**Kick-off: unattended soft-serve kiosk with a serving robot**

An operator of play centres and shopping malls wants an ice cream kiosk that draws children from across the hall. It is a friendly monster, and customers watch a small robot prepare their cup through its wide mouth. There are no staff beside it between daily visits. We build 60 a year.

**Place**
- Indoor floor bay 1,750 mm wide and 1,600 mm deep; height at most 1,900 mm.
- At most 280 kg empty. Two people roll it in, and then it must stand firm.
- 220 V from a 16 A GB 2099 socket; 1,800 W.

**Serving**
- The operator's paper cup is fixed: 200 ml, 87 mm across the rim, 66 mm at the foot, 54 mm high. A filled cup weighs up to 0.3 kg.
- Soft serve with a choice of three sauces and one dry topping.
- 40 seconds from payment to pickup.
- Everything a customer uses (ordering, code payment, pickup) lies 700 to 1,500 mm above the floor.
- At least 60 cups and 8 litres of mix between refills.
- Mix stays below 5 °C in a 30 °C hall.

**Safety**
- Nobody can reach a moving robot. Any powered part that closes near a hand presses with 50 N at most.
- Visitors lean on whatever sticks out: allow 200 N sideways, up to screen height.

**Daily care**
- One attendant refills, empties and cleans it alone.
- Everything that the mix wets comes apart without tools.

**Making it**
We are a small-series machine workshop with three fitters. This volume will not carry steel injection moulds, and long handwork on every unit will not fit the year.

## Design

**What decides the design**

The robot's load is small: 0.3 kg, always upright. The hard parts are a large, cheap-to-repeat figure, a cold food path that one person can strip, and a moving robot within reach of children.

**1. Put every station on one circle**

A cup visits a cup store, the nozzle, the topping, the sauces and the way out. With two cup stores that is six stations. In a row at 130 mm pitch they need 780 mm, more than the 640 mm deck, with a rail under the drips. A six-axis arm adds tilting that no station needs. So the robot turns about one vertical axis, and the stations lie about 180 mm from it. It also lifts, swings its arms and closes its jaws: four axes.

| Axis | Need | Drive |
|---|---|---|
| Turn | 4 kg taken at 100 mm radius, 90°/s reached in 0.1 s: 0.04 × 15.7 = 0.6 N m | 0.5 N m stepper × 5:1 belt = 2.5 N m at peak, 2 N m rated |
| Lift | about 2 kg = 20 N | 4 mm lead screw, 60 N rated |
| Arms | cup (0.3 kg) and gripper (0.2 kg) at 120 mm, arms (0.3 kg) at 60 mm: 0.8 N m | servo, 1.5 N m rated |
| Jaws | closing only | 0.22 N m on a 9 mm pinion radius: 12 N a jaw |

A parallel link keeps the gripper level. The cup hangs by its rim, which overlaps the jaws by 2.8 mm, so grip force does not carry it. The turning shaft is hollow, and the robot's cable rises through its 52 mm bore. A pin stops the axis before the cable winds up.

**2. Two cup stacks**

Nested cups rise 7 mm each. One stack of 60 would end near 1,400 mm, above the crown's seam at 1,365 mm. Two stacks of 35 end at 1,226 mm and give 70 cups.

**3. Freeze behind the robot, feed by gravity**

A pump would be one more wetted unit to strip. The mix hopper therefore sits above a horizontal freezing cylinder of 95.6 mm bore. The beater needs 25 N m at 175 rpm: 25 × 18.3 = 460 W, so a 550 W worm gearmotor drives it, if its worm passes on 84 %: the supplier must confirm that.

Four hand nuts free the acetal head, and two pull pins free piston and nozzle. The beater then slides 395 mm forward out of its keyed drive. With the robot at the bottom of its lift, the beater passes 15 mm over the robot's head.

**4. Hand the cup over through a lock**

Two belts carry the cup from the robot into a clear box. A sliding door between them stays shut while the robot moves, and its switch acts on the safety relay. A worm gearmotor holds the door without power, and a current limit of 0.27 A caps its force. Light curtain posts stand beside the opening.

**5. A formed skin on a welded frame**

Four large mouldings in hand-laid glass fibre would mean 240 lay-ups a year. Thermoformed 5 mm ABS needs only one-sided tools. It asks for draft, so the body splits at its widest plane, where each half leaves the seam at about 3°. The skin carries little: a frame of 38.1 × 3 mm steel tube takes the machinery. Printed blocks bonded into the skin bolt to it through 11 mm holes, so each half can be shifted 2.5 mm to close the seam.

**6. Open it where the work is**

From the back, the robot's axis lies 960 mm away behind the freezer. So lip and window swing aside as one door, and the crown tilts up 45° on a self-locking stay. A rear panel gives access to bottles and waste tank. Both hinged openings have a key lock and a guard switch.

**7. The screen stands beside the mouth**

The mouth takes nearly the whole front, so screen and scanner sit on a staff that the monster holds. A tie rod draws the staff into a saddle with two dowels, and a 25.4 × 3 mm strut into a socket on the frame.

**Making**

- ABS skins, lip and eyes, and the acrylic window: thermoformed, then trimmed.
- Hands: rotomoulded PA6, hollow without a core.
- Frame: sawn tube and laser-cut plate, welded, then drilled from a jig so that weld distortion does not move the holes.
- Deck, tower, hopper: 304 sheet, cut and bent. Joints that hold mix are welded tight.
- Robot body, shell blocks, topping bin: printed PA12. The bin and its auger are sealed with food-grade epoxy.
- Pedestal, hollow shaft, rollers, beater shaft: turned.
- Bought: motors, cup droppers, refrigeration, pumps, screen, safety parts, castors, hinges, the 2-litre mix jug (not yet in the parts list).

**Assembly and service**

1. Weld, drill and coat the frame; fit castors, condenser, compressor, beater drive and electrical box.
2. Build and foam cylinder and hopper on the bench. Fit the cylinder, then lower the hopper on to its feed neck and slide in the beater.
3. Build robot, belt and pickup box on the deck, and lift the deck in as a unit.
4. Fit head, piston and nozzle. Route the cables through a slot in the electrical box, the sauce hoses from the pumps at the rear to fittings in the deck, and the drains to the waste tank. Close the cabinet.
5. Add front skin, staff, mouth door, rear skin and crown.
6. Stand bottles and waste tank on their rack, and screw on the rear panel.

**Check against the brief**

| Target | Verdict |
|---|---|
| 1,750 × 1,600 × 1,900 mm | Met when shut: about 1,570 wide over screen housing and side hand, 1,423 deep over bezel and stop button, 1,650 high |
| 280 kg | To be weighed; estimates run from 220 to 245 kg. On three castors 280 kg is 93 kg each, against 120 kg rated; rolling to be tried by two people |
| Stands firm | Four levelling feet; to be tested |
| 16 A, 1,800 W | To be measured: beater 550 + compressor 750 + fans 90 + 24 V supply 350 = 1,740 W, before losses. That leaves 60 W for them, yet at 75 % efficiency the beater's motor alone loses about 180 W. While beater and compressor run, the controller therefore holds the 24 V side to 150 W, or 175 W from the mains at 85 %: 550 + 180 + 750 + 90 + 175 = 1,745 W, which leaves 55 W for the inverter's losses. Holding drives back may cost serving time |
| 0.3 kg cup | Met by the torques above |
| Three sauces, one topping | Met: three pumps, one topping feeder |
| 40 s | To be tested: the moves take about 17 s, leaving some 23 s for drawing and dosing |
| 700 to 1,500 mm | Met: hatch opening from 790 mm, scanner up to 1,347 mm |
| 60 cups, 8 litres | Met: 70 cups; 317 × 207 × 154 mm = 10 litres |
| Below 5 °C | To be tested; the hopper has its own cooling coil |
| No reach to the robot | Door, mouth and crown are interlocked; to be tested |
| 50 N | About 30 N at the current limit; to be checked with a force gauge. The draw valve shuts above its head with 300 N and stays live when the mouth opens: a guard contact must cut it |
| 200 N on the staff | To be tested. A sideways push at the screen's top edge bends the strut: 200 × 577 / 1,061 mm³ = 109 MPa. At the saddle's edge, 19 mm out, it pulls the tie rod with 6 kN: preload and rivet nut have to be sized. A push from the front twists it with the same 115 N m, which in the socket only clamping and the hand resist. The strut must be locked there, clear of the tie rod inside; the lock has to be sized. Four M6 screws, 32 and 60 mm from the strut's axis and tightened to about 8 kN, hold the flange by friction: 2 × 0.15 × 8 × (32 + 60) = 221 N m. The inner two alone would hold 77 N m. The side hand's three M4 screws need a 200 N test too |
| One attendant | To be tested; see the lifting height below |
| No tools | Missed in the hopper: its level probe needs a spanner, and the O-ring on its feed neck is reached only by unscrewing the roof. The rear panel in front of the waste tank also needs a hexagon key. The drain hoses sit under crimped ear clamps, which must become clips opened by hand. Head, valve, beater, air tube and stirrer come apart by hand, the stirrer by a thumb screw, where a set screw would need a hexagon key; hopper and cylinder are washed in place. To be worked out: a hook on the rim for the probe, with a way out for its cable; a seal for the neck that fingers can lift out from above; and key locks for the rear panel, with catches behind it |
| 60 a year, no steel moulds | No steel moulds: met by thermoforming and rotomoulding. 60 a year: not shown; labour hours not costed, and to be worked out for three fitters |

Trade-offs still open, and weak spots to mend:

- Mix is lifted over the skin's rim at about 1,380 mm, and the open crown needs 2.2 m of headroom. Mix is therefore poured from a 2-litre jug that comes with the kiosk, a good 2 kg to hold out at arm's length. To ask the buyer: may crown and mouth door leave the bay while open, and can the attendant get behind it?
- Setting the cup on the belt uses 41 of the lift's 42 mm downward travel, so that height must be set with care.
- The stay's M4 pivots are small for a crown of about 10 kg and need a load test: held at one end, they would bend with about 660 MPa at the stay's rated 500 N. They must become thicker bolts held at both ends, sized from the weighed crown.
- The reducer's flange sizes must be confirmed with its supplier before the spacer is turned.

Open points, not yet in the model that follows:

- Release waits for the strut's lock in its socket, the stay's pivots, the probe's hook, the neck's seal, the rear locks, the tie rod's preload and rivet nut, the draw valve's guard contact, the drain clips, the mix jug's place in the parts list, the reducer supplier's answers, the labour hours and the buyer's answers.

design.py (build123d, millimetres) builds the pieces and their assembly, and ends with product, the parts list, where each made piece names the folder of its shop programs. Its other words: bodies: what moves as one, the first standing still; joins: how the copies of a body hold; joints: a tree, each at 0 in the pose drawn; stops: copies that meet at the end of a range; loops: pins that close a linkage; couples: gears, screws, belts and cables; cables: drawn only; order: each copy with the way it comes from, and how far; show: about six seconds of the product at work; yearly: how many are made in a year; spec: the ratings, loads, sizes and flows of such a product; turn: leaves its place by turning; drives: what moves each axis; tools: tool points with their payload; unit: two parts of one bought reducer or screw. Part 1 of 7:

FILE: design.py
"""Monster-shaped soft-serve kiosk with a four-axis serving robot."""

import functools
import math

from build123d import *


UP = (Align.CENTER, Align.CENTER, Align.MIN)
DOWN = (Align.CENTER, Align.CENTER, Align.MAX)
CUT = Mode.SUBTRACT
CLEAR = {2: 2.4, 2.5: 2.9, 3: 3.4, 4: 4.5, 5: 5.5, 6: 6.6, 8: 9}  # ISO 273 clearance holes
BOND = 0.15  # glue line on curved faces

# ---------------------------------------------------------------- shell
WALL, HAND_WALL, INSERT_HOLE = 5, 4, 5  # the hole of an M4 heat-set insert
STAFF_HAND_SCREWS = 6
SEAM_Y = 260  # widest plane, where the front and rear halves meet
SEAM_RISE, SEAM_RUN = 0.009, 100  # the halves run out into a faint ridge at the seam, for draft
SKIRT_Z, CROWN_Z, TOP_Z = 85, 1365, 1612
# height, half width, depth to the front
EGG = [(85, 446, 668, 470), (400, 552, 728, 570), (750, 600, 800, 630), (1100, 580, 790, 635), (1400, 446, 548, 520)]
EGG_FULL = (3.05, 2.1)  # how full the section is at the floor and at the top: 2 is an ellipse
FOOT_AT, FOOT_SIZE, FOOT_BLEND, FOOT_DRAFT = (301, -268, 165), (136, 152, 160), 26, 0.05
# crest of the lip, from the top centre round to the bottom centre
LIP = [(0, -490, 1220), (165, -446, 1246), (336, -326, 1272), (466, -236, 1186), (530, -228, 960), (528, -236, 720), (474, -306, 552), (324, -444, 466), (160, -500, 472), (0, -512, 486)]
LIP_HALF, LIP_ROUND, LIP_WALL, LIP_LEAN, LIP_GAP, LIP_STATIONS = 20, 22, 4, 0.13, 3, 36
LIP_FLARE, LIP_SPREAD, LIP_POINTS = math.radians(25), 0.17, 12  # each leg turns out toward its foot, where it is trimmed
LIP_FOOT = LIP_WALL / math.sin(LIP_FLARE)
MOUTH_OUT, MOUTH_RUNS = 8, 14  # the shell's edge lies this far outside the crest
WINDOW_T, WINDOW_NARROW, WINDOW_GAP = 5, 0.92, 0.2  # the window is bonded into the lip all round
LIP_BACK, WINDOW_BACK = -145, -168  # both end in a flat at each side, which they lie on to be trimmed
EYE_AT, EYE_TILT, EYE_R, EYE_H, EYE_WALL = (232, -66, 1541), (26, 22), 160, 68, 3
RIM_R, RIM_H, SOCKET_R, SOCKET_FLARE, SOCKET_DEEP, EYE_PCD = 157, 30, 149, 36, 110, 250
BACK_Y, SERVICE_W, SERVICE_H, SERVICE_Z, SERVICE_R, SERVICE_LAP, SERVICE_T = 825, 560, 770, 710, 20, 22, 3  # the sill lies just over the rack's lip
LAND_Y, LAND_EDGE, LAND_DRAFT, LAND_DEEP = 830, 25, 5, 130  # the flat land that the service panel lies on
TOE_NOTCH = (320, 120, 150, 25)  # in the skirt, over the pedal of each rear castor: its middle, width, top and corner radius
BACK_BLEND, SOCKET_BLEND = 40, 20
BUTT = 0.18  # between two trimmed edges
LOUVRES, LOUVRE_L, LOUVRE_W, LOUVRE_Z, LOUVRE_PITCH = 9, 320, 9, 590, 24
FAN_Y, FAN_Z, FAN_X, FAN_D, VENT_D, VENT_PCD = 140, 875, {1: 555, -1: 495}, 230, 50, 124
HAND_AT, HAND_R, HAND_L = (-716, 0, 695), 106, (170, 330)  # the hand that holds the staff
PAW_AT, PAW_SIZE = (135, 438), (92, 113, 188)  # the hand that hangs at the other side: y and z of its middle, half axes
STAFF_X, STAFF_Y, STAFF_D, STAFF_WALL, STAFF_Z = -742, -6, 44.45, 3, (385, 1300)
STAFF_HOLE = 44.5
STRUT_Z, STRUT_D, STRUT_WALL = 708, 25.4, 3  # the tube that ties the staff to the frame
NOSE_END = (38.1, 40, 6)  # its coped end, inside the hand: diameter, its back from the staff's axis, its spigot's length
NOSE_HOLE = 40
LEAD_AT, LEAD_D = (-24, 672), 12  # where the staff's cable leaves the shell
CROWN_SCREW_X, CROWN_SCREW_Z = 35, (CROWN_Z + 14, CROWN_Z - 18)
KEYHOLE = (9, 8)  # the service panel lifts off its slackened screws: diameter, lift
OUTLET_SLOT, OUTLET_SLOTS = (180, 16), [(side * 98, 124 + 24 * k) for side in (-1, 1) for k in range(6)]  # the condenser's air leaves here
BUTTON_X, BUTTON_Z, STOP_HOLE = (150, 80), 1180, 22  # emergency stop and start, outside on the back
# Lip and window swing to the right as one door, and the crown lifts on hinges at the back. Each has a key lock and a guard switch.
HINGE, HINGE_HALF, KNUCKLE_D, HINGE_PIN_D, HINGE_HOLES = (60, 48, 2.5), 3, 11, 6, (38, 18)  # length, leaf's width and thickness; half of the shut hinge
STILE_Y, CROWN_BLOCK_Z = LIP_BACK + 0.3, CROWN_Z + BUTT - 0.3  # the hinges' seats stand proud of the trimmed edges
MOUTH_AXIS, MOUTH_HINGE_Z, STILE_X, STILE_Z, MOUTH_OPEN = (571, STILE_Y + HINGE_HALF), (710, 990), 522, (676, 1024), 184.8
BETWEEN_HINGES, STILE_WEB = (MOUTH_HINGE_Z[0] + 36, MOUTH_HINGE_Z[1] - 36), 6
CROWN_AXIS, CROWN_HINGE_X, CROWN_OPEN = (814, CROWN_BLOCK_Z - HINGE_HALF), 80, 45
JAMB_Y, NOTCH_Z = MOUTH_AXIS[1] + HINGE_HALF, CROWN_AXIS[1] - HINGE_HALF
LOCK_AT, LOCK_D, GUARD_AT = ((-105, 885), (350, 1330)), 19, (3, -40)  # y and z in the left wall; the guard switch, seen from its lock


def through(rows, x):
    """The smooth curve through the rows (x, value), at x."""
    return sum(v * math.prod((x - q) / (p - q) for q, _ in rows if q != p) for p, v in rows)


@functools.cache
def egg_row(z):
    """Half width squared, width over depth to the front and to the back, and fullness."""
    square = through([(r[0], r[1] ** 2) for r in EGG] + [(TOP_Z, 0)], z)
    front, back = (through([(r[0], r[1] / r[k]) for r in EGG], min(z, TOP_Z)) for k in (2, 3))
    return square, front, back, EGG_FULL[0] + (EGG_FULL[1] - EGG_FULL[0]) * z / TOP_Z


def egg(x, y, z, narrow=1):
    """Negative inside the body with its two feet blended in, positive outside."""
    square, front, back, n = egg_row(z)
    radius = (abs(x / narrow) ** n + abs((y - SEAM_Y) * (front if y < SEAM_Y else back)) ** n) ** (1 / n)
    radius *= 1 - SEAM_RISE * math.exp(-abs(y - SEAM_Y) / SEAM_RUN)
    body = (radius ** 2 - square) / (2 * EGG[1][1])
    behind = 2.8 if y > FOOT_AT[1] else 1  # the heel runs out along the body's side
    foot = (math.hypot(*((p - c) / s / k for p, c, s, k in zip((abs(x) - FOOT_DRAFT * (y - FOOT_AT[1]), y, z), FOOT_AT, FOOT_SIZE, (1, behind, 1)))) - 1) * FOOT_SIZE[0]
    return -FOOT_BLEND / 3 * math.log(math.exp(-3 * body / FOOT_BLEND) + math.exp(-3 * foot / FOOT_BLEND))


def egg_normal(x, y, z, narrow=1):
    g = [egg(x + i, y + j, z + k, narrow) - egg(x - i, y - j, z - k, narrow) for i, j, k in ((0.5, 0, 0), (0, 0.5, 0), (0, 0, 0.5))]
    size = math.hypot(*g) or 1
    return [v / size for v in g]


def egg_along(start, way, depth=0, narrow=1, far=900):
    """Where a ray from inside comes to lie depth under the skin."""
    def outside(r):
        p = [s + r * w for s, w in zip(start, way)]
        return egg(*([c + depth * n for c, n in zip(p, egg_normal(*p, narrow))] if depth else p), narrow) > 0
    lo, hi = 0, far
    for _ in range(19):
        lo, hi = (lo, (lo + hi) / 2) if outside((lo + hi) / 2) else ((lo + hi) / 2, hi)
    return Vector(start) + Vector(way) * lo


def egg_curve(z, side, depth=0, narrow=1, steps=14):
    """The front (-1) or back (1) of the level section at z, from right to left."""
    half = [egg_along((0, SEAM_Y, z), (math.cos(a), side * math.sin(a), 0), depth, narrow) for a in (k * math.pi / 2 / steps for k in range(steps + 1))]
    points = half + [Vector(-p.X, p.Y, p.Z) for p in half[-2::-1]]
    pace, draft = (half[1] - half[0]).length, half[0].X * SEAM_RISE / SEAM_RUN
    return Edge.make_spline(points, [Vector(-draft, side, 0) * pace, Vector(-draft, -side, 0) * pace], parameters=list(range(len(points))), scale=False)


def levels(z0, z1, count):
    return tuple(z0 + (z1 - z0) * k / count for k in range(count + 1))


FRONT_LEVELS, REAR_LEVELS, WINDOW_LEVELS = levels(SKIRT_Z - 32, CROWN_Z + 32, 38), levels(SKIRT_Z - 32, CROWN_Z + 32, 14), levels(460, 1320, 12)


def egg_half(side, depth=0, narrow=1):
    """The solid front (-1) or rear (1) half of the body, depth under its skin. It runs on past the seam."""
    return egg_loft(side, depth, narrow)


@functools.cache
def egg_loft(side, depth, narrow):
    heights, steps = (WINDOW_LEVELS, 12) if narrow != 1 else (FRONT_LEVELS, 24) if side < 0 else (REAR_LEVELS, 12)
    sections = []
    for z in heights:
        curve = egg_curve(z, side, depth, narrow, steps)
        a, b = curve @ 0, curve @ 1
        c, d = (p + Vector(p.X * SEAM_RISE / SEAM_RUN, -side, 0) * (20 + depth) for p in (b, a))
        sections.append(Wire([curve, Edge.make_line(b, c), Edge.make_line(c, d), Edge.make_line(d, a)]))
    return Solid.make_loft(sections)


@functools.cache
def egg_top(depth=0):
    """The solid top of the body, depth under its skin."""
    low, high = CROWN_Z - 30 - depth, TOP_Z - depth
    heights = [high - (high - low) * (k / 12) ** 1.8 - 0.2 for k in range(12, -1, -1)]
    return Solid.make_loft([Wire([egg_curve(z, side, depth, steps=8) for side in (-1, 1)]) for z in heights])


def slab(x0, x1, y0, y1, z0, z1, mode=Mode.ADD):
    """A box between its six faces."""
    with Locations(((x0 + x1) / 2, (y0 + y1) / 2, (z0 + z1) / 2)):
        return Box(abs(x1 - x0), abs(y1 - y0), abs(z1 - z0), mode=mode)


def rod(at, way, d, length, mode=Mode.ADD):
    """A cylinder from a point, along a way."""
    with Locations(Plane(at, z_dir=way)):
        return Cylinder(d / 2, length, align=UP, mode=mode)


def bore(at, way, d, length):
    return rod(at, way, d, length, CUT)


def skin_y(x, z, side=-1, depth=0, narrow=1):
    return egg_along((x, SEAM_Y, z), (0, side, 0), depth, narrow).Y


def lip_reach(leg):
    """How far from the crest the foot of a leg of this depth lies."""
    return LIP_HALF + LIP_SPREAD * (leg - LIP_FOOT)


@functools.cache
def lip_stations():
    """Round the mouth: the crest, the way outward, and the depths of the outer and inner leg."""
    path = Edge.make_spline([*LIP, *((-x, y, z) for x, y, z in LIP[-2:0:-1])], periodic=True)
    stations = []
    for k in range(LIP_STATIONS + 1):
        p, t = path @ (k / LIP_STATIONS / 2), path % (k / LIP_STATIONS / 2)
        if k in (0, LIP_STATIONS):
            p, t = Vector(0, p.Y, p.Z), Vector(math.copysign(1, t.X), 0, 0)
        out, outer, inner = Vector(-t.Z, 0, t.X).normalized(), 40, 40
        for _ in range(10):
            q, r = p + out * (lip_reach(outer) - LIP_GAP), p - out * (lip_reach(inner) + WINDOW_GAP)
            outer = skin_y(q.X, q.Z, depth=-LIP_GAP / 2) - p.Y - LIP_GAP / 2
            inner = (inner + skin_y(r.X, r.Z, depth=WINDOW_T, narrow=WINDOW_NARROW) - p.Y + 3) / 2
        stations.append((p, out, outer, max(inner, 28)))
    return stations


def lip_leg(leg):
    """One side of the lip's section as (across, deep): a round crest, and a leg that turns out."""
    rise, end = leg * LIP_ROUND / math.hypot(leg, LIP_ROUND), Vector(lip_reach(leg), leg - LIP_FOOT)
    last = math.acos(1 - math.tanh(0.7 * end.Y / rise))
    drops = [(a, rise * (1 - math.cos(a))) for a in levels(0, last, 6)]
    crest = Edge.make_spline([Vector(LIP_HALF * math.sin(a) + LIP_LEAN * drop, drop) for a, drop in drops])
    start, run = crest @ 1, end.Y - drops[-1][1]
    return Wire([crest, Edge.make_bezier(start, start + (crest % 1) * run / 3, end - Vector(math.sin(LIP_FLARE), math.cos(LIP_FLARE)) * run / 3.5, end)])


@functools.cache
def lip_sections():
    """At each station: the outside and the inside arch, from the outer to the inner leg, and the tips of the two feet."""
    rows, sections = [], []
    for p, out, *legs in lip_stations():
        sides = [[(p + out * side * (line @ u).X + Vector(0, (line @ u).Y, 0), out * (line % u).X + Vector(0, side * (line % u).Y, 0)) for u in levels(0, 1, LIP_POINTS)[1:]] for side, line in zip((1, -1), map(lip_leg, legs))]
        rows.append([*sides[0][::-1], (p, out), *sides[1]])
    first, last = ([(Vector(-p.X, p.Y, p.Z), t) for p, t in rows[k]] for k in (1, -2))
    for (_, out, *_), before, row, after in zip(lip_stations(), [first, *rows], rows, [*rows[1:], last]):
        inside = []
        for (a, _), (p, t), (b, _) in zip(before, row, after):
            inward = Vector(0, t.dot(out), 0) - out * t.Y
            inside.append(p + inward * LIP_WALL / abs(t.cross(b - a).normalized().dot(inward)))
        tips = [inside[k] + row[k][1] * (row[k][0] - inside[k]).dot(out) / row[k][1].dot(out) for k in (0, -1)]
        sections.append((*(Edge.make_spline(points, parameters=list(range(len(row)))) for points in ([p for p, _ in row], inside)), tips))
    return sections


def mouth_line(across):
    """A closed line round the mouth in the front view; across(station) is its distance outside the crest."""
    half = [s[0] + s[1] * across(s) for s in lip_stations()]
    half = [Vector(p.X, 0, p.Z) for p in half]
    line = Edge.make_spline(half + [Vector(-p.X, 0, p.Z) for p in half[-2:0:-1]], periodic=True)
    return Wire([line.trim(k / MOUTH_RUNS, (k + 1) / MOUTH_RUNS) for k in range(MOUTH_RUNS)])


def mouth_edge():
    return mouth_line(lambda s: MOUTH_OUT)


def window_edge():
    return mouth_line(lambda s: -lip_reach(s[3]) - WINDOW_GAP)


def rounded_edge(x, z, w, h, corner):
    with BuildSketch(Plane.XZ) as s:
        with Locations((x, z)):
            RectangleRounded(w, h, corner) if 2 * corner < h else SlotOverall(w, h)
    return s.sketch.face().outer_wire()


def service_edge():
    return rounded_edge(0, SERVICE_Z, SERVICE_W, SERVICE_H, SERVICE_R)


def stile_notch():
    """Behind the lip, the mouth is cut back for the door's stile."""
    return rounded_edge(STILE_X + 20, sum(STILE_Z) / 2, 56, STILE_Z[1] - STILE_Z[0] + 6, 10)


def hinge_notches():
    return [rounded_edge(side * CROWN_HINGE_X, NOTCH_Z + 10, HINGE[0] + 18, 20, 8) for side in (-1, 1)]


def toe_notches():
    x, wide, top, corner = TOE_NOTCH
    high = top - SKIRT_Z + corner + 2
    return [rounded_edge(side * x, top - high / 2, wide, high, corner) for side in (-1, 1)]


def outlet_edges():
    return [rounded_edge(x, z, *OUTLET_SLOT, OUTLET_SLOT[1] / 2) for x, z in OUTLET_SLOTS]


def prism(outline, side=-1):
    return Solid.extrude(Face(outline), (0, side * 1000, 0))


def seat(solid, start, way):
    """The plane that touches the solid where a ray from inside leaves it; its z points out."""
    point, normal = max(solid.find_intersection_points(Axis(start, way)), key=lambda hit: (hit[0] - Vector(start)).dot(Vector(way)))
    return Plane(point, z_dir=normal)


def ring(count, diameter, start=0):
    return [(diameter / 2 * math.cos(a), diameter / 2 * math.sin(a)) for a in (math.radians(start + 360 * k / count) for k in range(count))]


@functools.cache
def hand_seats():
    """Inside the shell: the screws of the hand that holds the staff, then three for the other."""
    spots = [*((-1, HAND_AT[1] + y, HAND_AT[2] + z) for y, z in ring(STAFF_HAND_SCREWS, 150)), *((1, PAW_AT[0] + y, PAW_AT[1] + 1.6 * z) for y, z in ring(3, 110, 90))]
    return [seat(egg_half(-1, WALL), (0, y, z), (side, 0, 0)) for side, y, z in spots]


def service_seats():
    """On the land, where the service panel is screwed on."""
    x, z = SERVICE_W / 2 + SERVICE_LAP / 2, SERVICE_H / 2 + SERVICE_LAP / 2
    return [Plane((i, LAND_Y, SERVICE_Z + k), z_dir=(0, 1, 0)) for i, k in (*((side * x, row * (z - 50)) for row in (-1, 0, 1) for side in (-1, 1)), (0, z), (0, -z))]


@functools.cache
def crown_seats():
    """Two screws in the crown and two in the rear half, for the blocks that carry the hinges."""
    return [seat(body, (side * CROWN_SCREW_X, SEAM_Y, z), (0, 1, 0)) for body, z in zip((egg_top(), egg_half(1)), CROWN_SCREW_Z) for side in (-1, 1)]


@functools.cache
def lock_seats():
    """The locks of the door and the crown: z points out of the shell, x along it toward the keeper."""
    seats = [(seat(egg_half(side), (0, *place), (-1, 0, 0)), Vector(toward)) for side, place, toward in zip((-1, 1), LOCK_AT, ((0, -1, 0), (0, 0, 1)))]
    return [Plane(s.origin, x_dir=toward - s.z_dir * toward.dot(s.z_dir), z_dir=s.z_dir).location for s, toward in seats]


GUARD_HOLES = [Pos(GUARD_AT[0], GUARD_AT[1] + side * 8, 0) for side in (-1, 1)]


@functools.cache
def guard_seats():
    """The place of each guard switch, on the outside of the shell."""
    seats = [(seat(egg_half(side), (lock * Pos(*GUARD_AT, -20)).position, Plane(lock).z_dir), Plane(lock).x_dir) for side, lock in zip((-1, 1), lock_seats())]
    return [Plane(s.origin, x_dir=toward - s.z_dir * toward.dot(s.z_dir), z_dir=s.z_dir).location * Pos(-GUARD_AT[0], -GUARD_AT[1], 0) for s, toward in seats]


def lock_holes(k):
    """The holes for a lock and its guard switch: place and diameter."""
    return [(lock_seats()[k], LOCK_D + 0.5), *((guard_seats()[k] * p, CLEAR[4]) for p in GUARD_HOLES)]


BUTTONS = [Plane((x, BACK_Y, BUTTON_Z), z_dir=(0, 1, 0)).location for x in BUTTON_X]


def eye_place(side):
    return Pos(side * EYE_AT[0], *EYE_AT[1:]) * Rot(0, side * EYE_TILT[1], 0) * Rot(EYE_TILT[0], 0, 0)


VENTS = [(FAN_Y + y, FAN_Z + z) for y, z in [(0, 0), *ring(6, VENT_PCD)]]
EYE_SCREWS = [eye_place(side) * Pos(x, y, -RIM_H - BOND - WALL) for side in (-1, 1) for x, y in ring(3, EYE_PCD, 90)]
PILOT = {2.2: 1.7, 2.9: 2.3, 4.2: 3.2}  # pilot holes of tapping screws


def make_front_shell():
    seats, notch, lock = hand_seats(), Pos(0, JAMB_Y, 0) * prism(stile_notch()), lock_holes(0)
    with BuildPart() as shell:
        add(egg_half(-1))
        add(egg_half(-1, WALL), mode=CUT)
        slab(-700, 700, -700, SEAM_Y, SKIRT_Z, CROWN_Z, Mode.INTERSECT)
        add(prism(mouth_edge()), mode=CUT)
        add(notch, mode=CUT)
        for place, d in lock:
            with Locations(place):
                Cylinder(d / 2, 20, mode=CUT)
        with BuildSketch(Plane.YZ):
            with Locations(*VENTS):  # fan vents
                Circle(VENT_D / 2)
        extrude(amount=700, both=True, mode=CUT)
        with Locations(*seats):
            Cylinder(CLEAR[4] / 2, 20, mode=CUT)
        bore((-500, STAFF_Y, STRUT_Z), (-1, 0, 0), STRUT_D + 0.6, 150)
        bore((-500, *LEAD_AT), (-1, 0, 0), LEAD_D, 150)
    return shell.part


def service_outline(y, grow=0):
    with BuildSketch(Plane.XZ.offset(-y)) as outline:
        with Locations((0, SERVICE_Z)):
            RectangleRounded(SERVICE_W + 2 * (SERVICE_LAP + grow), SERVICE_H + 2 * (SERVICE_LAP + KEYHOLE[1] + grow), SERVICE_R + SERVICE_LAP + grow)
    return outline.sketch


def service_land(depth):
    draft = math.radians(LAND_DRAFT)
    outline = service_outline(LAND_Y - depth, 2 + (LAND_EDGE - depth) * (1 - math.sin(draft)) / math.cos(draft))
    with BuildPart() as land:
        extrude(outline, amount=LAND_DEEP, taper=-LAND_DRAFT)
        fillet(land.faces().sort_by(Axis.Y)[-1].edges(), LAND_EDGE - depth)
    return land.part


@functools.cache
def rear_body(depth=0):
    land = service_land(depth)
    with BuildPart() as body:
        add(split(egg_half(1, depth), Plane.XZ.offset(depth - BACK_Y)))
        fillet(body.faces().filter_by(Plane.XZ).sort_by(Axis.Y)[-1].edges(), BACK_BLEND - depth)
        add(land)
        fillet(body.edges(Select.NEW), LAND_EDGE + depth)
    return body.part


def make_rear_shell():
    outside, inside = rear_body(), rear_body(WALL)
    openings = [prism(edge, 1) for edge in (service_edge(), *hinge_notches(), *toe_notches(), *outlet_edges())]
    drilled = [*lock_holes(1), *((s.location, CLEAR[4]) for s in crown_seats()[2:]), *((p, STOP_HOLE + 0.5) for p in BUTTONS)]
    with BuildPart() as shell:
        add(outside)
        add(inside, mode=CUT)
        slab(-700, 700, SEAM_Y + BUTT, 1000, SKIRT_Z, CROWN_Z, Mode.INTERSECT)
        add(openings, mode=CUT)
        for place, d in drilled:
            with Locations(place):
                Cylinder(d / 2, 20, mode=CUT)
        with Locations(*service_seats()):
            Cylinder(INSERT_HOLE / 2, 20, mode=CUT)
    return shell.part


def make_service_panel():
    seats, outline = service_seats(), service_outline(LAND_Y)
    with BuildPart() as panel:
        extrude(outline, amount=-SERVICE_T)
        with BuildSketch(Plane.XZ.offset(-LAND_Y)):
            with Locations(*((0, LOUVRE_Z + k * LOUVRE_PITCH) for k in range(LOUVRES))):
                SlotOverall(LOUVRE_L, LOUVRE_W)
            with Locations(*((s.origin.X, s.origin.Z - KEYHOLE[1] / 2) for s in seats)):
                SlotCenterToCenter(KEYHOLE[1], CLEAR[4], rotation=90)
                with Locations((0, -KEYHOLE[1] / 2)):
                    Circle(KEYHOLE[0] / 2)
        extrude(amount=-SERVICE_T, mode=CUT)
    return panel.part


def crown_body(depth=0):
    """The top of the body with the two sockets that the eyes stand on."""
    flare = math.radians(SOCKET_FLARE)
    top = SOCKET_R + 3 - depth * (1 - math.sin(flare)) / math.cos(flare)
    with BuildPart() as socket:
        Cone(top + SOCKET_DEEP * math.tan(flare), top, SOCKET_DEEP, align=DOWN)
        fillet(socket.faces().sort_by(Axis.Z)[-1].edges(), 15 - depth)
    with BuildPart() as body:
        add(egg_top(depth))
        with Locations(*(eye_place(side) * Pos(0, 0, -RIM_H - BOND - depth) for side in (-1, 1))):
            add(socket.part)
        flanks = body.faces().filter_by(GeomType.CONE).sort_by(SortBy.AREA)[-2:]
        fillet([edge for flank in flanks for edge in flank.edges().filter_by(GeomType.BSPLINE)], SOCKET_BLEND + depth)
    return body.part


def make_crown():
    outside, inside, seats = crown_body(), crown_body(WALL), crown_seats()[:2]
    with BuildPart() as crown:
        add(outside)
        add(inside, mode=CUT)
        split(bisect_by=Plane.XY.offset(CROWN_Z + BUTT))
        with Locations(*EYE_SCREWS, *seats):
            Cylinder(CLEAR[4] / 2, 20, mode=CUT)
    return crown.part


def eye_body(depth=0):
    """A full dome: a tight shoulder under a wide crown."""
    shoulder = 46
    crown = ((EYE_R - shoulder) ** 2 + EYE_H ** 2 - shoulder ** 2) / (2 * (EYE_H - shoulder))
    turn = math.degrees(math.atan2(crown - EYE_H, EYE_R - shoulder))
    with BuildPart() as body:
        with BuildSketch(Plane.XZ):
            with BuildLine():
                low = CenterArc((EYE_R - shoulder, 0), shoulder - depth, 0, turn)
                high = CenterArc((0, EYE_H - crown), crown - depth, turn, 90 - turn)
                Polyline(high @ 1, (0, 0), low @ 0)
            make_face()
        revolve(axis=Axis.Z)
    return body.part


def make_eye():
    outside, inside = eye_body(), eye_body(EYE_WALL)
    with BuildPart() as eye:
        add(outside)
        add(inside, mode=CUT)
    return eye.part


def make_eye_rim():
    foot = 0.6 - RIM_H  # it stands on its three lugs
    with BuildPart() as rim:
        with BuildSketch(Plane.XZ):
            with BuildLine():
                bead = ThreePointArc((SOCKET_R, foot), (RIM_R - 1, -RIM_H / 2 - 2), (RIM_R, -2))
                Polyline(bead @ 1, (EYE_R - 0.5, -2), (EYE_R - 0.5, -BUTT / 2), (EYE_R - EYE_WALL - 0.3, -BUTT / 2), (EYE_R - EYE_WALL - 0.8, 4), (RIM_R - 2.5, 4), (RIM_R - 2.5, -10),
                         (SOCKET_R - 2, foot + 2), (SOCKET_R - 6, foot + 2), (SOCKET_R - 6, foot), bead @ 0)
            make_face()
        revolve(axis=Axis.Z)
        with BuildSketch(Plane.XY.offset(BUTT / 2 - RIM_H)):  # lugs for the screws
            with PolarLocations((EYE_PCD / 2 + SOCKET_R - 10) / 2, 3, 90):
                SlotCenterToCenter(SOCKET_R - 10 - EYE_PCD / 2, 12)
            with PolarLocations(EYE_PCD / 2, 3, 90):
                Circle(PILOT[4.2] / 2, mode=CUT)
        extrude(amount=10)
    return rim.part


@functools.cache
def lip_half():
    sections = []
    for outside, inside, (a, b) in lip_sections():
        feet = [outside @ 1, b, inside @ 1], [inside @ 0, a, outside @ 0]
        sections.append(Wire([outside, inside, *(Edge.make_line(p, q) for foot in feet for p, q in zip(foot, foot[1:]))]))
    return Solid.make_loft(sections)


def make_lip():
    half = lip_half()
    with BuildPart() as lip:
        add(half)
        split(bisect_by=Plane.XZ.offset(-LIP_BACK))
        mirror(about=Plane.YZ)
    return lip.part


HATCH_W, HATCH_H, HATCH_Z, BOX_T = 160, 250, 910, 5  # outside of the pickup box
HATCH_CUT = (HATCH_W + 6, HATCH_H + 6, 8)


def hatch_edge():
    return rounded_edge(0, HATCH_Z, *HATCH_CUT)


def make_window():
    hatch = prism(hatch_edge())
    with BuildPart() as window:
        add(egg_half(-1, 0, WINDOW_NARROW))
        add(egg_half(-1, WINDOW_T, WINDOW_NARROW), mode=CUT)
        add(prism(window_edge()), mode=Mode.INTERSECT)
        add(hatch, mode=CUT)
        split(bisect_by=Plane.XZ.offset(-WINDOW_BACK))
    return window.part


PAW_ROOT = egg_along((0, *PAW_AT), (1, 0, 0), -1)
PAW_OUT = Vector(egg_normal(*PAW_ROOT))
PAW = Plane(PAW_ROOT, x_dir=PAW_OUT, z_dir=Vector(0, 0, 1) - PAW_OUT * PAW_OUT.Z).location


def hand_body(depth=0):
    """The hand that holds the staff, closed by a face that follows the shell."""
    outline = []
    for a in (math.radians(15 * k) for k in range(-6, 7)):
        half = HAND_L[a > 0]
        outline.append(Vector(HAND_R * math.cos(a), half * math.sin(a)) - Vector(half * math.cos(a), HAND_R * math.sin(a)).normalized() * depth)
    with BuildPart() as oval:
        with BuildSketch(Plane.XZ):
            with BuildLine():
                Spline(outline[:7], tangents=[(1, 0), (0, 1)])
                Spline(outline[6:], tangents=[(0, 1), (-1, 0)])
                Line(outline[-1], outline[0])
            make_face()
        revolve(axis=Axis.Z)
    with BuildPart() as body:
        add(Pos(HAND_AT) * Rot(0, 90, 0) * Rot(0, 0, 180) * oval.part)
        add(Pos(-BOND, 0, 0) * egg_half(-1, -depth), mode=CUT)
    return body.part


def paw_body(depth=0):
    """The hanging hand, about its own middle."""
    with BuildPart() as body:
        Sphere(100, rotation=(0, 90, 0))
        scale(by=tuple((half - depth) / 100 for half in PAW_SIZE))
        add(PAW.inverse() * Pos(BOND, 0, 0) * egg_half(-1, -depth), mode=CUT)
    return body.part


def paw_seats():
    return [Plane(PAW.inverse() * s.location) for s in hand_seats()[STAFF_HAND_SCREWS:]]


def make_staff_hand():
    outside, inside, seats = hand_body(), hand_body(HAND_WALL), hand_seats()
    with BuildPart() as hand:
        add(outside)
        add(inside, mode=CUT)
        bore((STAFF_X, STAFF_Y, 500), (0, 0, 1), STAFF_HOLE, 400)
        for s in seats[:STAFF_HAND_SCREWS]:
            bore(s.origin, s.z_dir, INSERT_HOLE, 16)
        bore((-500, STAFF_Y, STRUT_Z), (-1, 0, 0), NOSE_HOLE, 110)
        bore((-500, *LEAD_AT), (-1, 0, 0), LEAD_D, 110)
    return hand.part


def make_side_hand():
    outside, inside, seats = paw_body(), paw_body(HAND_WALL), paw_seats()
    with BuildPart() as hand:
        add(outside)
        add(inside, mode=CUT)
        for s in seats:
            bore(s.origin, s.z_dir, INSERT_HOLE, 16)
    return hand.part


CASTER_H, BASE_T, TUBE = 100, 6.35, 38.1
BASE_Z = CASTER_H + BASE_T
TOWER_Y, TOWER_Z, REAR_Y = (130, 580), 1290, 560
FOOT_BLOCK_X, FOOT_BLOCK_Y, TOP_BLOCK_X, BLOCK_H = 415, (60, 440), (470, 390), 16
BLOCK_HOLE = 11  # under a wide washer: each half can be shifted 2.5 to close the seam
PANEL_T, PLATE_T = 1.21, 3.04
RAIL_Z = TOWER_Z - PLATE_T  # top of the frame


def mirrored(part):
    with BuildPart() as other:
        add(part.mirror(Plane.YZ))
    return other.part


@functools.cache
def shell_block(x, y, z):
    """A block that is bonded to the right wall and screwed down on the frame at x, y, z."""
    room = Pos(-BOND, 0, 0) * egg_half(-1 if y < SEAM_Y else 1, WALL)
    with BuildPart() as block:
        slab(x - 12, x + 80, y - 20, y + 20, z, z + BLOCK_H)
        add(room, mode=Mode.INTERSECT)
        bore((x, y, z), (0, 0, 1), BLOCK_HOLE, BLOCK_H)
    return block.part


def make_front_block_right():
    return shell_block(FOOT_BLOCK_X, FOOT_BLOCK_Y[0], BASE_Z)


def make_front_block_left():
    return mirrored(make_front_block_right())


def make_rear_block_right():
    return shell_block(FOOT_BLOCK_X, FOOT_BLOCK_Y[1], BASE_Z)


def make_rear_block_left():
    return mirrored(make_rear_block_right())


def make_top_block_right():
    return shell_block(TOP_BLOCK_X[0], TOWER_Y[0] + PLATE_T + TUBE / 2, RAIL_Z)


def make_top_block_left():
    return mirrored(make_top_block_right())


def make_rear_top_block_right():
    return shell_block(TOP_BLOCK_X[1], REAR_Y, RAIL_Z)


def make_rear_top_block_left():
    return mirrored(make_rear_top_block_right())


SEAM_TAB = (588, 35, 25, 670, 730)  # its inner face, its laps on the front and the rear half, from z, to z


@functools.cache
def make_seam_tab_right():
    """Bonded into the front half; the rear half slides over it, and comes off for service."""
    x, front, rear, low, top = SEAM_TAB
    laps = []
    for side, lap, gap in ((-1, front, BOND), (1, rear, 0.5)):
        room = Pos(-gap, 0, 0) * egg_half(side, WALL)
        with BuildPart() as half:
            slab(x, x + 20, SEAM_Y, SEAM_Y + side * lap, low, top)
            add(room, mode=Mode.INTERSECT)
        laps.append(half.part)
    with BuildPart() as tab:
        add(laps)
    return tab.part


def make_seam_tab_left():
    return mirrored(make_seam_tab_right())


HINGES = [*(Plane((*MOUTH_AXIS, z), x_dir=(-1, 0, 0), z_dir=(0, 0, 1)).location for z in MOUTH_HINGE_Z),
          *(Plane((side * CROWN_HINGE_X, *CROWN_AXIS), x_dir=(0, -1, 0), z_dir=(-1, 0, 0)).location for side in (1, -1))]
FIXED_HOLES, MOVING_HOLES = ([Plane((HINGE_HOLES[0], side * (HINGE_HALF - HINGE[2]), k * HINGE_HOLES[1]), z_dir=(0, -side, 0)).location for k in (-1, 1)] for side in (-1, 1))
FIXED_SCREWS, MOVING_SCREWS = ([h * p for h in HINGES for p in places] for places in (FIXED_HOLES, MOVING_HOLES))
HINGE_PINS = [h * Rot(turn, 0, 0) * Pos(0, 0, HINGE[0] / 2) for h, turn in zip(HINGES, (180, 0, 180, 0))]
INSERT_L, PIVOT = 8, (5, 8, 6, 9, 4)  # a shoulder screw: its shoulder's diameter and length, its thread's length, its head's diameter and height
LOCK_L, LOCK_SQUARE, HOOK_R, KEEPER_X, KEEPER_Y, KEEPER_Z = 30, 8, 28, (16, 60), (-50, 22), (-48, -36)
KEEPER_PIN, KEEPER_MAGNET = Pos(HOOK_R, 0, KEEPER_Z[1]), Plane((KEEPER_X[0], GUARD_AT[1], sum(KEEPER_Z) / 2), z_dir=(-1, 0, 0)).location
HOOK_SCREW, LOCK_TURN, LOCK_NUT = Plane((0, 0, -LOCK_L - PLATE_T), z_dir=(0, 0, -1)).location, 90, (24, LOCK_D, 4)
LOCK_FLATS, LOCK_PAD = 16, (40, 18)  # the lock's two flats sit in the double-D hole of a bonded pad: its diameter, and how deep under the skin the nut bears
HOOK_SWEEP, HOOK_DWELL, HOOK_RAMP = (-45, 25), 15, 4  # the hook's ramp draws the pin in, and holds it over the last degrees
# The pin stands on a striker plate, which can be shifted 2.5 each way under its screws' wide washers
STRIKER, STRIKER_PITCH, FLOAT_HOLE, WIDE_WASHER = (18, 36, 6.35), 22, 10, (20, 5.3, 1.5)
STRIKER_SCREWS = [Plane((HOOK_R, side * STRIKER_PITCH / 2, KEEPER_Z[0]), z_dir=(0, 0, -1)).location for side in (1, -1)]
STAY_FOOT, STAY_HEAD, STAY_TUBE, STAY_ROD_D, STAY_EYE = Vector(0, 440, TOWER_Z + 16), Vector(0, 660, 1450), (15, 225), 8, 22  # the tube's diameter and reach
STAY_L, STAY_OPEN = ((Vector(0, *CROWN_AXIS) + (STAY_HEAD - Vector(0, *CROWN_AXIS)).rotate(Axis.X, -angle) - STAY_FOOT).length for angle in (0, CROWN_OPEN))
STAY = Plane(STAY_FOOT, x_dir=(1, 0, 0), z_dir=STAY_HEAD - STAY_FOOT).location
STAY_PINS = [Plane(end + Vector(PIVOT[1] / 2, 0, 0), z_dir=(-1, 0, 0)).location for end in (STAY_HEAD, STAY_FOOT)]


def hinge_leaf(side, knuckles, screws):
    """A leaf of a loose-pin butt hinge, about its axis."""
    length, wide, t = HINGE
    with BuildPart() as leaf:
        slab(KNUCKLE_D / 2 + 0.5, wide, side * (HINGE_HALF - t), side * HINGE_HALF, -length / 2, length / 2)
        for low, top in knuckles:
            slab(0, KNUCKLE_D, side * (HINGE_HALF - t), side * HINGE_HALF, low, top)
            rod((0, 0, low), ABOVE, KNUCKLE_D, top - low)
        bore((0, 0, -length / 2), ABOVE, HINGE_PIN_D + (0.08 if side > 0 else 0), length)
        sunk(screws, 4, t)
    return leaf.part


@functools.cache
def make_fixed_leaf():
    return hinge_leaf(-1, [(-HINGE[0] / 2, -HINGE[0] / 4), (HINGE[0] / 4, HINGE[0] / 2)], FIXED_HOLES)


@functools.cache
def make_moving_leaf():
    return hinge_leaf(1, [(0.05 - HINGE[0] / 4, HINGE[0] / 4 - 0.05)], MOVING_HOLES)


def make_hinge_pin():
    r = HINGE_PIN_D / 2
    return revolved((0, -HINGE[0]), (r - 0.6, -HINGE[0]), (r, 1 - HINGE[0]), (r, 0), (r + 1.5, 0), (r + 1.5, 2), (0, 2))


def hinge_inserts(screws):
    holes(screws, INSERT_HOLE, INSERT_L + 1, HINGE[2])


def make_hinge_block():
    """The door's jamb, bonded inside the right wall."""
    room, back = Pos(-BOND, 0, 0) * egg_half(-1, WALL), JAMB_Y + 80
    with BuildPart() as pocket:
        slab(STILE_X, 600, JAMB_Y + STILE_WEB, back, *BETWEEN_HINGES)
        add(Pos(-STILE_WEB, 0, 0) * room, mode=Mode.INTERSECT)
    with BuildPart() as block:
        with BuildSketch(Plane.XY.offset(STILE_Z[0] - 15)):
            Polygon((STILE_X, JAMB_Y), (600, JAMB_Y), (600, back), (STILE_X + 30, back), (STILE_X, JAMB_Y + 14), align=None)
        extrude(amount=STILE_Z[1] - STILE_Z[0] + 30)
        add(pocket.part, mode=CUT)
        hinge_inserts(FIXED_SCREWS[:4])
        add(room, mode=Mode.INTERSECT)
    return block.part


def make_front_crown_tab():
    """A tab in the shell's rim that the crown shuts over."""
    room = Pos(0, BOND, 0) * egg_half(-1, WALL)
    with BuildPart() as tab:
        slab(-55, 55, SEAM_Y, SEAM_Y - 800, CROWN_Z - 22, CROWN_Z + 14)
        add(room, mode=Mode.INTERSECT)
        add(Pos(0, 8, 0) * room, mode=CUT)
    return tab.part


def make_rear_crown_tab():
    room, seats, half = Pos(0, -BOND, 0) * rear_body(WALL), crown_seats(), CROWN_HINGE_X + HINGE[0] * 0.75
    with BuildPart() as tab:
        slab(-half, half, CROWN_AXIS[0] - HINGE[1], BACK_Y, NOTCH_Z - 14, NOTCH_Z)
        slab(-half, half, CROWN_AXIS[0] - 20, BACK_Y, NOTCH_Z - 50, NOTCH_Z)
        hinge_inserts(FIXED_SCREWS[4:])
        holes([s.location for s in seats[2:]], INSERT_HOLE, WALL + 7)
        add(room, mode=Mode.INTERSECT)
    return tab.part


def make_crown_block():
    """It carries the crown's hinges, and its rib reaches forward to the stay."""
    room, seats, half = Pos(0, 0, -BOND) * egg_top(WALL), crown_seats(), CROWN_HINGE_X + HINGE[0] * 0.75
    front, low, (_, y, z) = CROWN_AXIS[0] - HINGE[1] - 10, CROWN_BLOCK_Z, STAY_HEAD
    with BuildPart() as block:
        slab(-half, half, front, BACK_Y, low, low + 70)
        with BuildSketch(Plane.YZ.offset(PIVOT[1] / 2)):
            Polygon((y - 12, z - 12), (y + 12, z - 12), (front, low + 10), (front + 10, low + 10), (front + 10, TOP_Z), (y - 12, TOP_Z), align=None)
        extrude(amount=20)
        hinge_inserts(MOVING_SCREWS[4:])
        holes(STAY_PINS[:1], INSERT_HOLE, INSERT_L + 1)
        holes([s.location for s in seats[:2]], INSERT_HOLE, WALL + 7)
        add(room, mode=Mode.INTERSECT)
    return block.part


def keeper():
    """The arm that carries the striker."""
    with BuildPart() as arm:
        slab(*KEEPER_X, *KEEPER_Y, *KEEPER_Z)
        slab(KEEPER_X[0], HOOK_R + STRIKER[0] / 2 + 3, -KEEPER_Y[1], KEEPER_Y[1], KEEPER_Z[1] - STRIKER[2], KEEPER_Z[1], CUT)
        holes(STRIKER_SCREWS, FLOAT_HOLE, KEEPER_Z[1] - KEEPER_Z[0])
    return arm.part


def make_striker():
    w, h, t = STRIKER
    with BuildPart() as plate:
        with BuildSketch():
            RectangleRounded(w, h, 3)
            Circle(2, mode=CUT)
            with GridLocations(1, STRIKER_PITCH, 1, 2):
                Circle(2.5, mode=CUT)
        extrude(amount=-t)
    return plate.part


def make_crown_keeper():
    room, lock, arm = Pos(0, 0, -BOND) * egg_top(WALL), lock_seats()[1], keeper()
    with BuildPart() as block:
        with Locations(lock):
            slab(KEEPER_X[1] - 10, KEEPER_X[1] + 4, *KEEPER_Y, KEEPER_Z[0] + 8, 0)
            slab(KEEPER_X[1] - 10, KEEPER_X[1] + 45, *KEEPER_Y, -24, 0)
        add(room, mode=Mode.INTERSECT)
        add(lock * arm)
    return block.part


def lock_section(play=0):
    with BuildSketch() as section:
        Circle((LOCK_D + play) / 2)
        Rectangle(2 * LOCK_D, LOCK_FLATS + play, mode=Mode.INTERSECT)
    return section.sketch


def make_lock():
    with BuildPart() as lock:
        Cone(LOCK_D / 2 + 2, LOCK_D / 2 + 1, 3, align=UP)
        extrude(lock_section(), amount=2 - LOCK_L)
        bore((0, 0, 3), BELOW, 12.06, LOCK_L + 1)
    return lock.part


def lock_pad(k):
    """About its lock's axis; its outer face follows the wall."""
    (d, deep), room = LOCK_PAD, Pos(0, 0, -BOND) * lock_seats()[k].inverse() * egg_half(2 * k - 1, WALL)
    with BuildPart() as pad:
        Cylinder(d / 2, deep, align=DOWN)
        extrude(lock_section(PRINT_PLAY), amount=-deep, mode=CUT)
        add(room, mode=Mode.INTERSECT)
    return pad.part


def make_mouth_lock_pad():
    return lock_pad(0)


def make_crown_lock_pad():
    return lock_pad(1)


def make_lock_barrel():
    with BuildPart() as barrel:
        rod((0, 0, 3), BELOW, 12, LOCK_L + 3)
        slab(-LOCK_SQUARE / 2, LOCK_SQUARE / 2, -LOCK_SQUARE / 2, LOCK_SQUARE / 2, -LOCK_L, 0.2 - LOCK_L - PLATE_T)
        slab(-4, 4, -1, 1, -15, 3, CUT)
        holes([HOOK_SCREW], 6, 11)
    return barrel.part


def make_lock_hook():
    (tip, heel), flank = HOOK_SWEEP, HOOK_R + PIVOT[0] / 2 + 0.1
    with BuildPart() as hook:
        with BuildSketch(Plane.XY.offset(-LOCK_L)):
            with BuildLine():
                back = CenterArc((0, 0), HOOK_R + 12, tip, heel - tip)
                dwell = CenterArc((0, 0), flank, -HOOK_DWELL, HOOK_DWELL + 5)
                ramp = TangentArc(dwell @ 0, Vector(flank + HOOK_RAMP, 0).rotate(Axis.Z, tip), tangent=-(dwell % 0))
                Line(ramp @ 1, back @ 0)
                Polyline(back @ 1, (0, 7), (0, -7), (HOOK_R - 8, (dwell @ 1).Y), dwell @ 1)
            make_face()
            Circle(10)
            Rectangle(LOCK_SQUARE + 0.2, LOCK_SQUARE + 0.2, mode=CUT)
        extrude(amount=-PLATE_T)
    return hook.part


@functools.cache
def make_pivot_screw():
    d, shoulder, thread, head, high = PIVOT
    with BuildPart() as pin:
        Cylinder(2, thread, align=DOWN)
        Cylinder(d / 2, shoulder, align=UP)
        rod((0, 0, shoulder), ABOVE, head, high)
        with BuildSketch(Plane.XY.offset(shoulder + high)):
            RegularPolygon(1.25, 6, major_radius=False)
        extrude(amount=-2.5, mode=CUT)
    return pin.part


def make_guard_switch():
    (x, y), top = GUARD_AT, -WALL - BOND
    with BuildPart() as switch:
        slab(x - 7, x + 7, y - 12, y + 12, KEEPER_Z[0], top)
        fillet(switch.edges().filter_by(Axis.Z), 3)
        holes(GUARD_HOLES, 4, 14)
    return switch.part


def stay_eye(z, toward):
    """A flat eye at z on the stay's axis, with its shank."""
    with BuildSketch(Plane.YZ) as eye:
        with Locations((0, z + toward * STAY_EYE / 2)):
            Rectangle(6, STAY_EYE)
        with Locations((0, z)):
            Circle(7)
            Circle(PIVOT[0] / 2 + 0.05, mode=CUT)
    return eye.sketch


def make_stay_tube():
    d, reach = STAY_TUBE
    with BuildPart() as tube:
        extrude(stay_eye(0, 1), amount=PIVOT[1] / 2 - 0.2, both=True)
        rod((0, 0, STAY_EYE), ABOVE, d, reach - STAY_EYE)
        bore((0, 0, STAY_EYE + 5), ABOVE, d - 3, reach - STAY_EYE - 35)
        bore((0, 0, reach), BELOW, STAY_ROD_D + 0.1, 30)
    return tube.part


def make_stay_rod():
    (d, reach), collar = STAY_TUBE, 10
    end = reach - 30 - (STAY_OPEN - STAY_L) - collar
    with BuildPart() as part:
        extrude(stay_eye(STAY_L, -1), amount=PIVOT[1] / 2 - 0.2, both=True)
        rod((0, 0, end), ABOVE, STAY_ROD_D, STAY_L - STAY_EYE - end)
        rod((0, 0, end), ABOVE, d - 3.1, collar)
    return part.part


def make_stay_lug():
    _, y, z = STAY_FOOT
    with BuildPart() as lug:
        slab(PIVOT[1] / 2, PIVOT[1] / 2 + THICK_T, y - 12, y + 12, TOWER_Z, z + 10)
        fillet(lug.edges().filter_by(Axis.X).group_by(Axis.Z)[-1], 8)
        holes(STAY_PINS[1:], 4, THICK_T)
    return lug.part


@functools.cache
def lip_room():
    """The hollow of the lip's right half, run on backward."""
    sections = []
    for _, arch, _ in lip_sections():
        a, b, back = arch @ 0, arch @ 1, Vector(0, 140, 0)
        sections.append(Wire([arch, Edge.make_line(b, b + back), Edge.make_line(b + back, a + back), Edge.make_line(a + back, a)]))
    return Solid.make_loft(sections)


def lip_clip(k, width):
    """A buffer in the lip's hollow, at its top or bottom. It shuts on the shell's face, and its nose rides on the mouth's edge."""
    p, out, *_ = lip_stations()[k]
    q = p + out * MOUTH_OUT
    back, place = skin_y(q.X, q.Z, depth=WALL) - p.Y + 4, Plane(p, x_dir=out, z_dir=out.cross(Vector(0, 1, 0))).location
    shell, hollow = Pos(0, -BOND, 0) * egg_half(-1), Pos(0, BOND, 0) * lip_room()
    with BuildPart() as clip:
        with Locations(place):
            slab(-9, MOUTH_OUT + 6, -20, back + 10, -width / 2, width / 2)
        add(hollow, mode=Mode.INTERSECT)
        add(shell, mode=CUT)
        mirror(about=Plane.YZ)
        with Locations(place):
            slab(-6, MOUTH_OUT - 0.5, 12, back, 2 - width / 2, width / 2 - 2)
    return clip.part


def make_upper_lip_clip():
    return lip_clip(0, 56)


def make_lower_lip_clip():
    return lip_clip(LIP_STATIONS, 56)


def make_lip_clip_right():
    """The door's stile, bonded into the lip."""
    hollow = Pos(-BOND, 2 * BOND, 0) * lip_room()
    with BuildPart() as stile:
        slab(STILE_X, 600, -300, STILE_Y, *STILE_Z)
        slab(STILE_X, STILE_X + 24, STILE_Y - 60, STILE_Y, *BETWEEN_HINGES, CUT)
        hinge_inserts(MOVING_SCREWS[:4])
        add(hollow, mode=Mode.INTERSECT)
    return stile.part

def make_lip_clip_left():
    """The door's keeper, bonded into the lip."""
    hollow, arm, z = (Pos(BOND, 2 * BOND, 0) * lip_room()).mirror(Plane.YZ), lock_seats()[0] * keeper(), LOCK_AT[0][1]
    with BuildPart() as clip:
        slab(-STILE_X - 16, 12 - STILE_X, -300, LIP_BACK + 2, z + KEEPER_Y[0] - 8, z + KEEPER_Y[1] + 4)
        add(hollow, mode=Mode.INTERSECT)
        add(arm)
    return clip.part


FAN_PCD, FAN_L, GRILLE_T, GRILLE_SLOT, GRILLE_PITCH = 214, 50, 4, (36, 4), (39, 6.5)  # no finger passes a 4 mm slot


def fan_duct(x):
    """On the right wall, with the fan's seat at x."""
    room = Pos(-BOND, 0, 0) * egg_half(-1, WALL)
    with BuildPart() as duct:
        rod((x, FAN_Y, FAN_Z), RIGHT, FAN_D, 120)
        add(room, mode=Mode.INTERSECT)
        bore((x + GRILLE_T, FAN_Y, FAN_Z), RIGHT, FAN_D - 5, 120)
        with BuildSketch(Plane.YZ.offset(x)):
            with Locations((FAN_Y, FAN_Z)):
                with PolarLocations(FAN_PCD / 2 + 1.5, 4, 45):
                    Rectangle(12, 10)
        extrude(amount=12)
        with BuildSketch(Plane.YZ.offset(x)):
            with Locations((FAN_Y, FAN_Z)):
                with GridLocations(*GRILLE_PITCH, 5, 29):
                    Rectangle(*GRILLE_SLOT)
                Circle(FAN_D / 2 - 15, mode=Mode.INTERSECT)
        extrude(amount=GRILLE_T, mode=CUT)
        for y, z in ring(4, FAN_PCD, 45):
            bore((x, FAN_Y + y, FAN_Z + z), RIGHT, PILOT[4.2], 12)
    return duct.part


def make_fan_duct_right():
    return fan_duct(FAN_X[1])


def make_fan_duct_left():
    return mirrored(fan_duct(FAN_X[-1]))


# ---------------------------------------------------------------- screen housing
CASE_W, CASE_H, CASE_R, CASE_Z, CASE_DEEP, CASE_EDGE, CASE_DRAFT, CASE_T = 345, 250, 62, 1205, 50, 24, 4, 3
LAMP_Z, LAMP_HEAD_R, LAMP_D, NECK_R = 1445, 100, 116, 22
SCREEN_W, SCREEN_H, SCANNER_W, SCANNER_Z = 246, 160, 48, 1323
SADDLE_Z, CASE_POST_D, CASE_POSTS = (1140, 1270), 12.7, [(-138, CASE_Z), (138, CASE_Z), (0, LAMP_Z + 65.5)]


def case_body(side, depth=0):
    """The front (-1) or rear (1) half of the housing as a solid, about the staff's axis."""
    top = CASE_Z + CASE_H / 2
    neck = math.sqrt((LAMP_HEAD_R + NECK_R) ** 2 - (LAMP_Z - top - NECK_R) ** 2)
    with BuildPart() as body:
        with BuildSketch(Plane.XZ):
            with Locations((0, CASE_Z)):
                RectangleRounded(CASE_W - 2 * depth, CASE_H - 2 * depth, CASE_R - depth)
            with Locations((0, LAMP_Z)):
                Circle(LAMP_HEAD_R - depth)
            Polygon((-neck, top - 10), (neck, top - 10), (neck, top + NECK_R), (0, LAMP_Z), (-neck, top + NECK_R), align=None)
            with Locations((-neck, top + NECK_R), (neck, top + NECK_R)):
                Circle(NECK_R + depth, mode=CUT)
        extrude(amount=CASE_DEEP - depth, dir=(0, side, 0), taper=CASE_DRAFT)
        fillet(body.faces().sort_by(Axis.Y)[0 if side < 0 else -1].edges(), CASE_EDGE - depth)
    return body.part


def case_openings():
    with BuildSketch(Plane.XZ) as openings:
        with Locations((0, CASE_Z)):
            RectangleRounded(SCREEN_W, SCREEN_H, 4)
        with Locations((0, SCANNER_Z)):
            RectangleRounded(SCANNER_W, SCANNER_W, 4)
        with Locations((0, LAMP_Z)):
            Circle(LAMP_D / 2)
    return openings.sketch


def make_screen_case_front():
    outside, inside, openings = case_body(-1), case_body(-1, CASE_T), case_openings()
    with BuildPart() as case:
        add(outside)
        add(inside, mode=CUT)
        split(bisect_by=Plane.XZ.offset(BUTT))
        extrude(openings, amount=CASE_DEEP, dir=(0, -1, 0), mode=CUT)
        bore((0, 0, CASE_Z - CASE_H / 2 - 5), (0, 0, 1), STAFF_HOLE, 20)
    return case.part


def make_screen_case_rear():
    outside, inside = case_body(1), case_body(1, CASE_T)
    with BuildPart() as case:
        add(outside)
        add(inside, mode=CUT)
        bore((0, 0, CASE_Z - CASE_H / 2 - 5), (0, 0, 1), STAFF_HOLE, 20)
        for z in SADDLE_Z:
            bore((0, 0, z), (0, 1, 0), CLEAR[5], CASE_DEEP)
        for x, z in CASE_POSTS:
            bore((x, 0, z), (0, 1, 0), CLEAR[4], CASE_DEEP)
    return case.part


# ---------------------------------------------------------------- standard parts and shared features
RIGHT, LEFT, BACK, FRONT, ABOVE, BELOW = (1, 0, 0), (-1, 0, 0), (0, 1, 0), (0, -1, 0), (0, 0, 1), (0, 0, -1)
SIDES = (1, -1)
PITCH = {2: 0.4, 3: 0.5, 4: 0.7, 5: 0.8, 6: 1, 8: 1.25, 10: 1.5, 12: 1.75, 16: 2}
HEADS = {"ISO4762": {2: (3.8, 2), 3: (5.5, 3), 4: (7, 4), 5: (8.5, 5), 6: (10, 6), 8: (13, 8)},
         "ISO7380": {3: (5.7, 1.65), 4: (7.6, 2.2), 5: (9.5, 2.75), 6: (10.5, 3.3), 8: (14, 4.4)},
         "DIN653": {4: (16, 3.5)},
         "ISO4017": {6: (10, 4)},
         "ISO10642": {3: (6.72, 1.86), 4: (8.96, 2.48)},
         "TAPPING": {2.2: (4.2, 1.83), 2.9: (5.5, 2.41), 4.2: (8, 3.49)}}
NUTS = {4: (7, 3.2), 5: (8, 4.7), 6: (10, 5.2), 8: (13, 6.8), 12: (18, 10.8)}  # ISO 4032: across flats, height
NYLOC = {4: (6.6, 1.8), 6: (9.4, 1.8), 8: (12.2, 2.4)}  # ISO 10511: the collar's diameter and height
RIVET_NUT = {5: (7, 11, 4), 6: (9, 14, 5), 8: (11, 16, 6)}  # outside, length as set, where the thread begins
CLINCH_HOLE, CLINCH_STUD = 5.4, (4, 12)  # self-clinching M4 nut and stud
BRACKET_T, THICK_T = 2.28, 6.35
PULL_PIN_D, PULL_PIN_HOLE = 5, 5.1
SMALL_SEAT, DRIVE_SEAT = 12.99, 15.99  # N7, for a 686 and a 688 bearing
FLOATING_SEAT = 13.01  # H7: the drive roller's 686 slides in the right cheek, and its 688 locates it


def at(x, y, z, way=ABOVE):
    """The place of a screw: under its head, with way pointing out of the work."""
    return Plane((x, y, z), z_dir=way).location


def grid(w, h):
    return [(i * w / 2, k * h / 2) for k in SIDES for i in SIDES]


def holes(places, d, deep, start=0):
    """Holes along the screws at these places, from start under their heads."""
    with Locations(*(p * Pos(0, 0, -start) for p in places)):
        Cylinder(d / 2, deep, align=DOWN, mode=CUT)


def sunk(places, d, deep):
    """Countersunk holes for ISO 10642 screws."""
    head = HEADS["ISO10642"][d][0]
    holes(places, CLEAR[d], deep)
    with Locations(*places):
        Cone(CLEAR[d] / 2, head / 2, (head - CLEAR[d]) / 2, align=DOWN, mode=CUT)


def threads(places, d, deep, start=0, male=False, pitch=None):
    """The threads of a bought unit."""
    return [{"male": male, "d": d, "pitch": pitch or PITCH[d], "from": list((p * Pos(0, 0, -start)).position), "to": list((p * Pos(0, 0, -start - deep)).position)} for p in places]


def pipe(start, way, d, wall, length):
    rod(start, way, d, length)
    bore(start, way, d - 2 * wall, length)
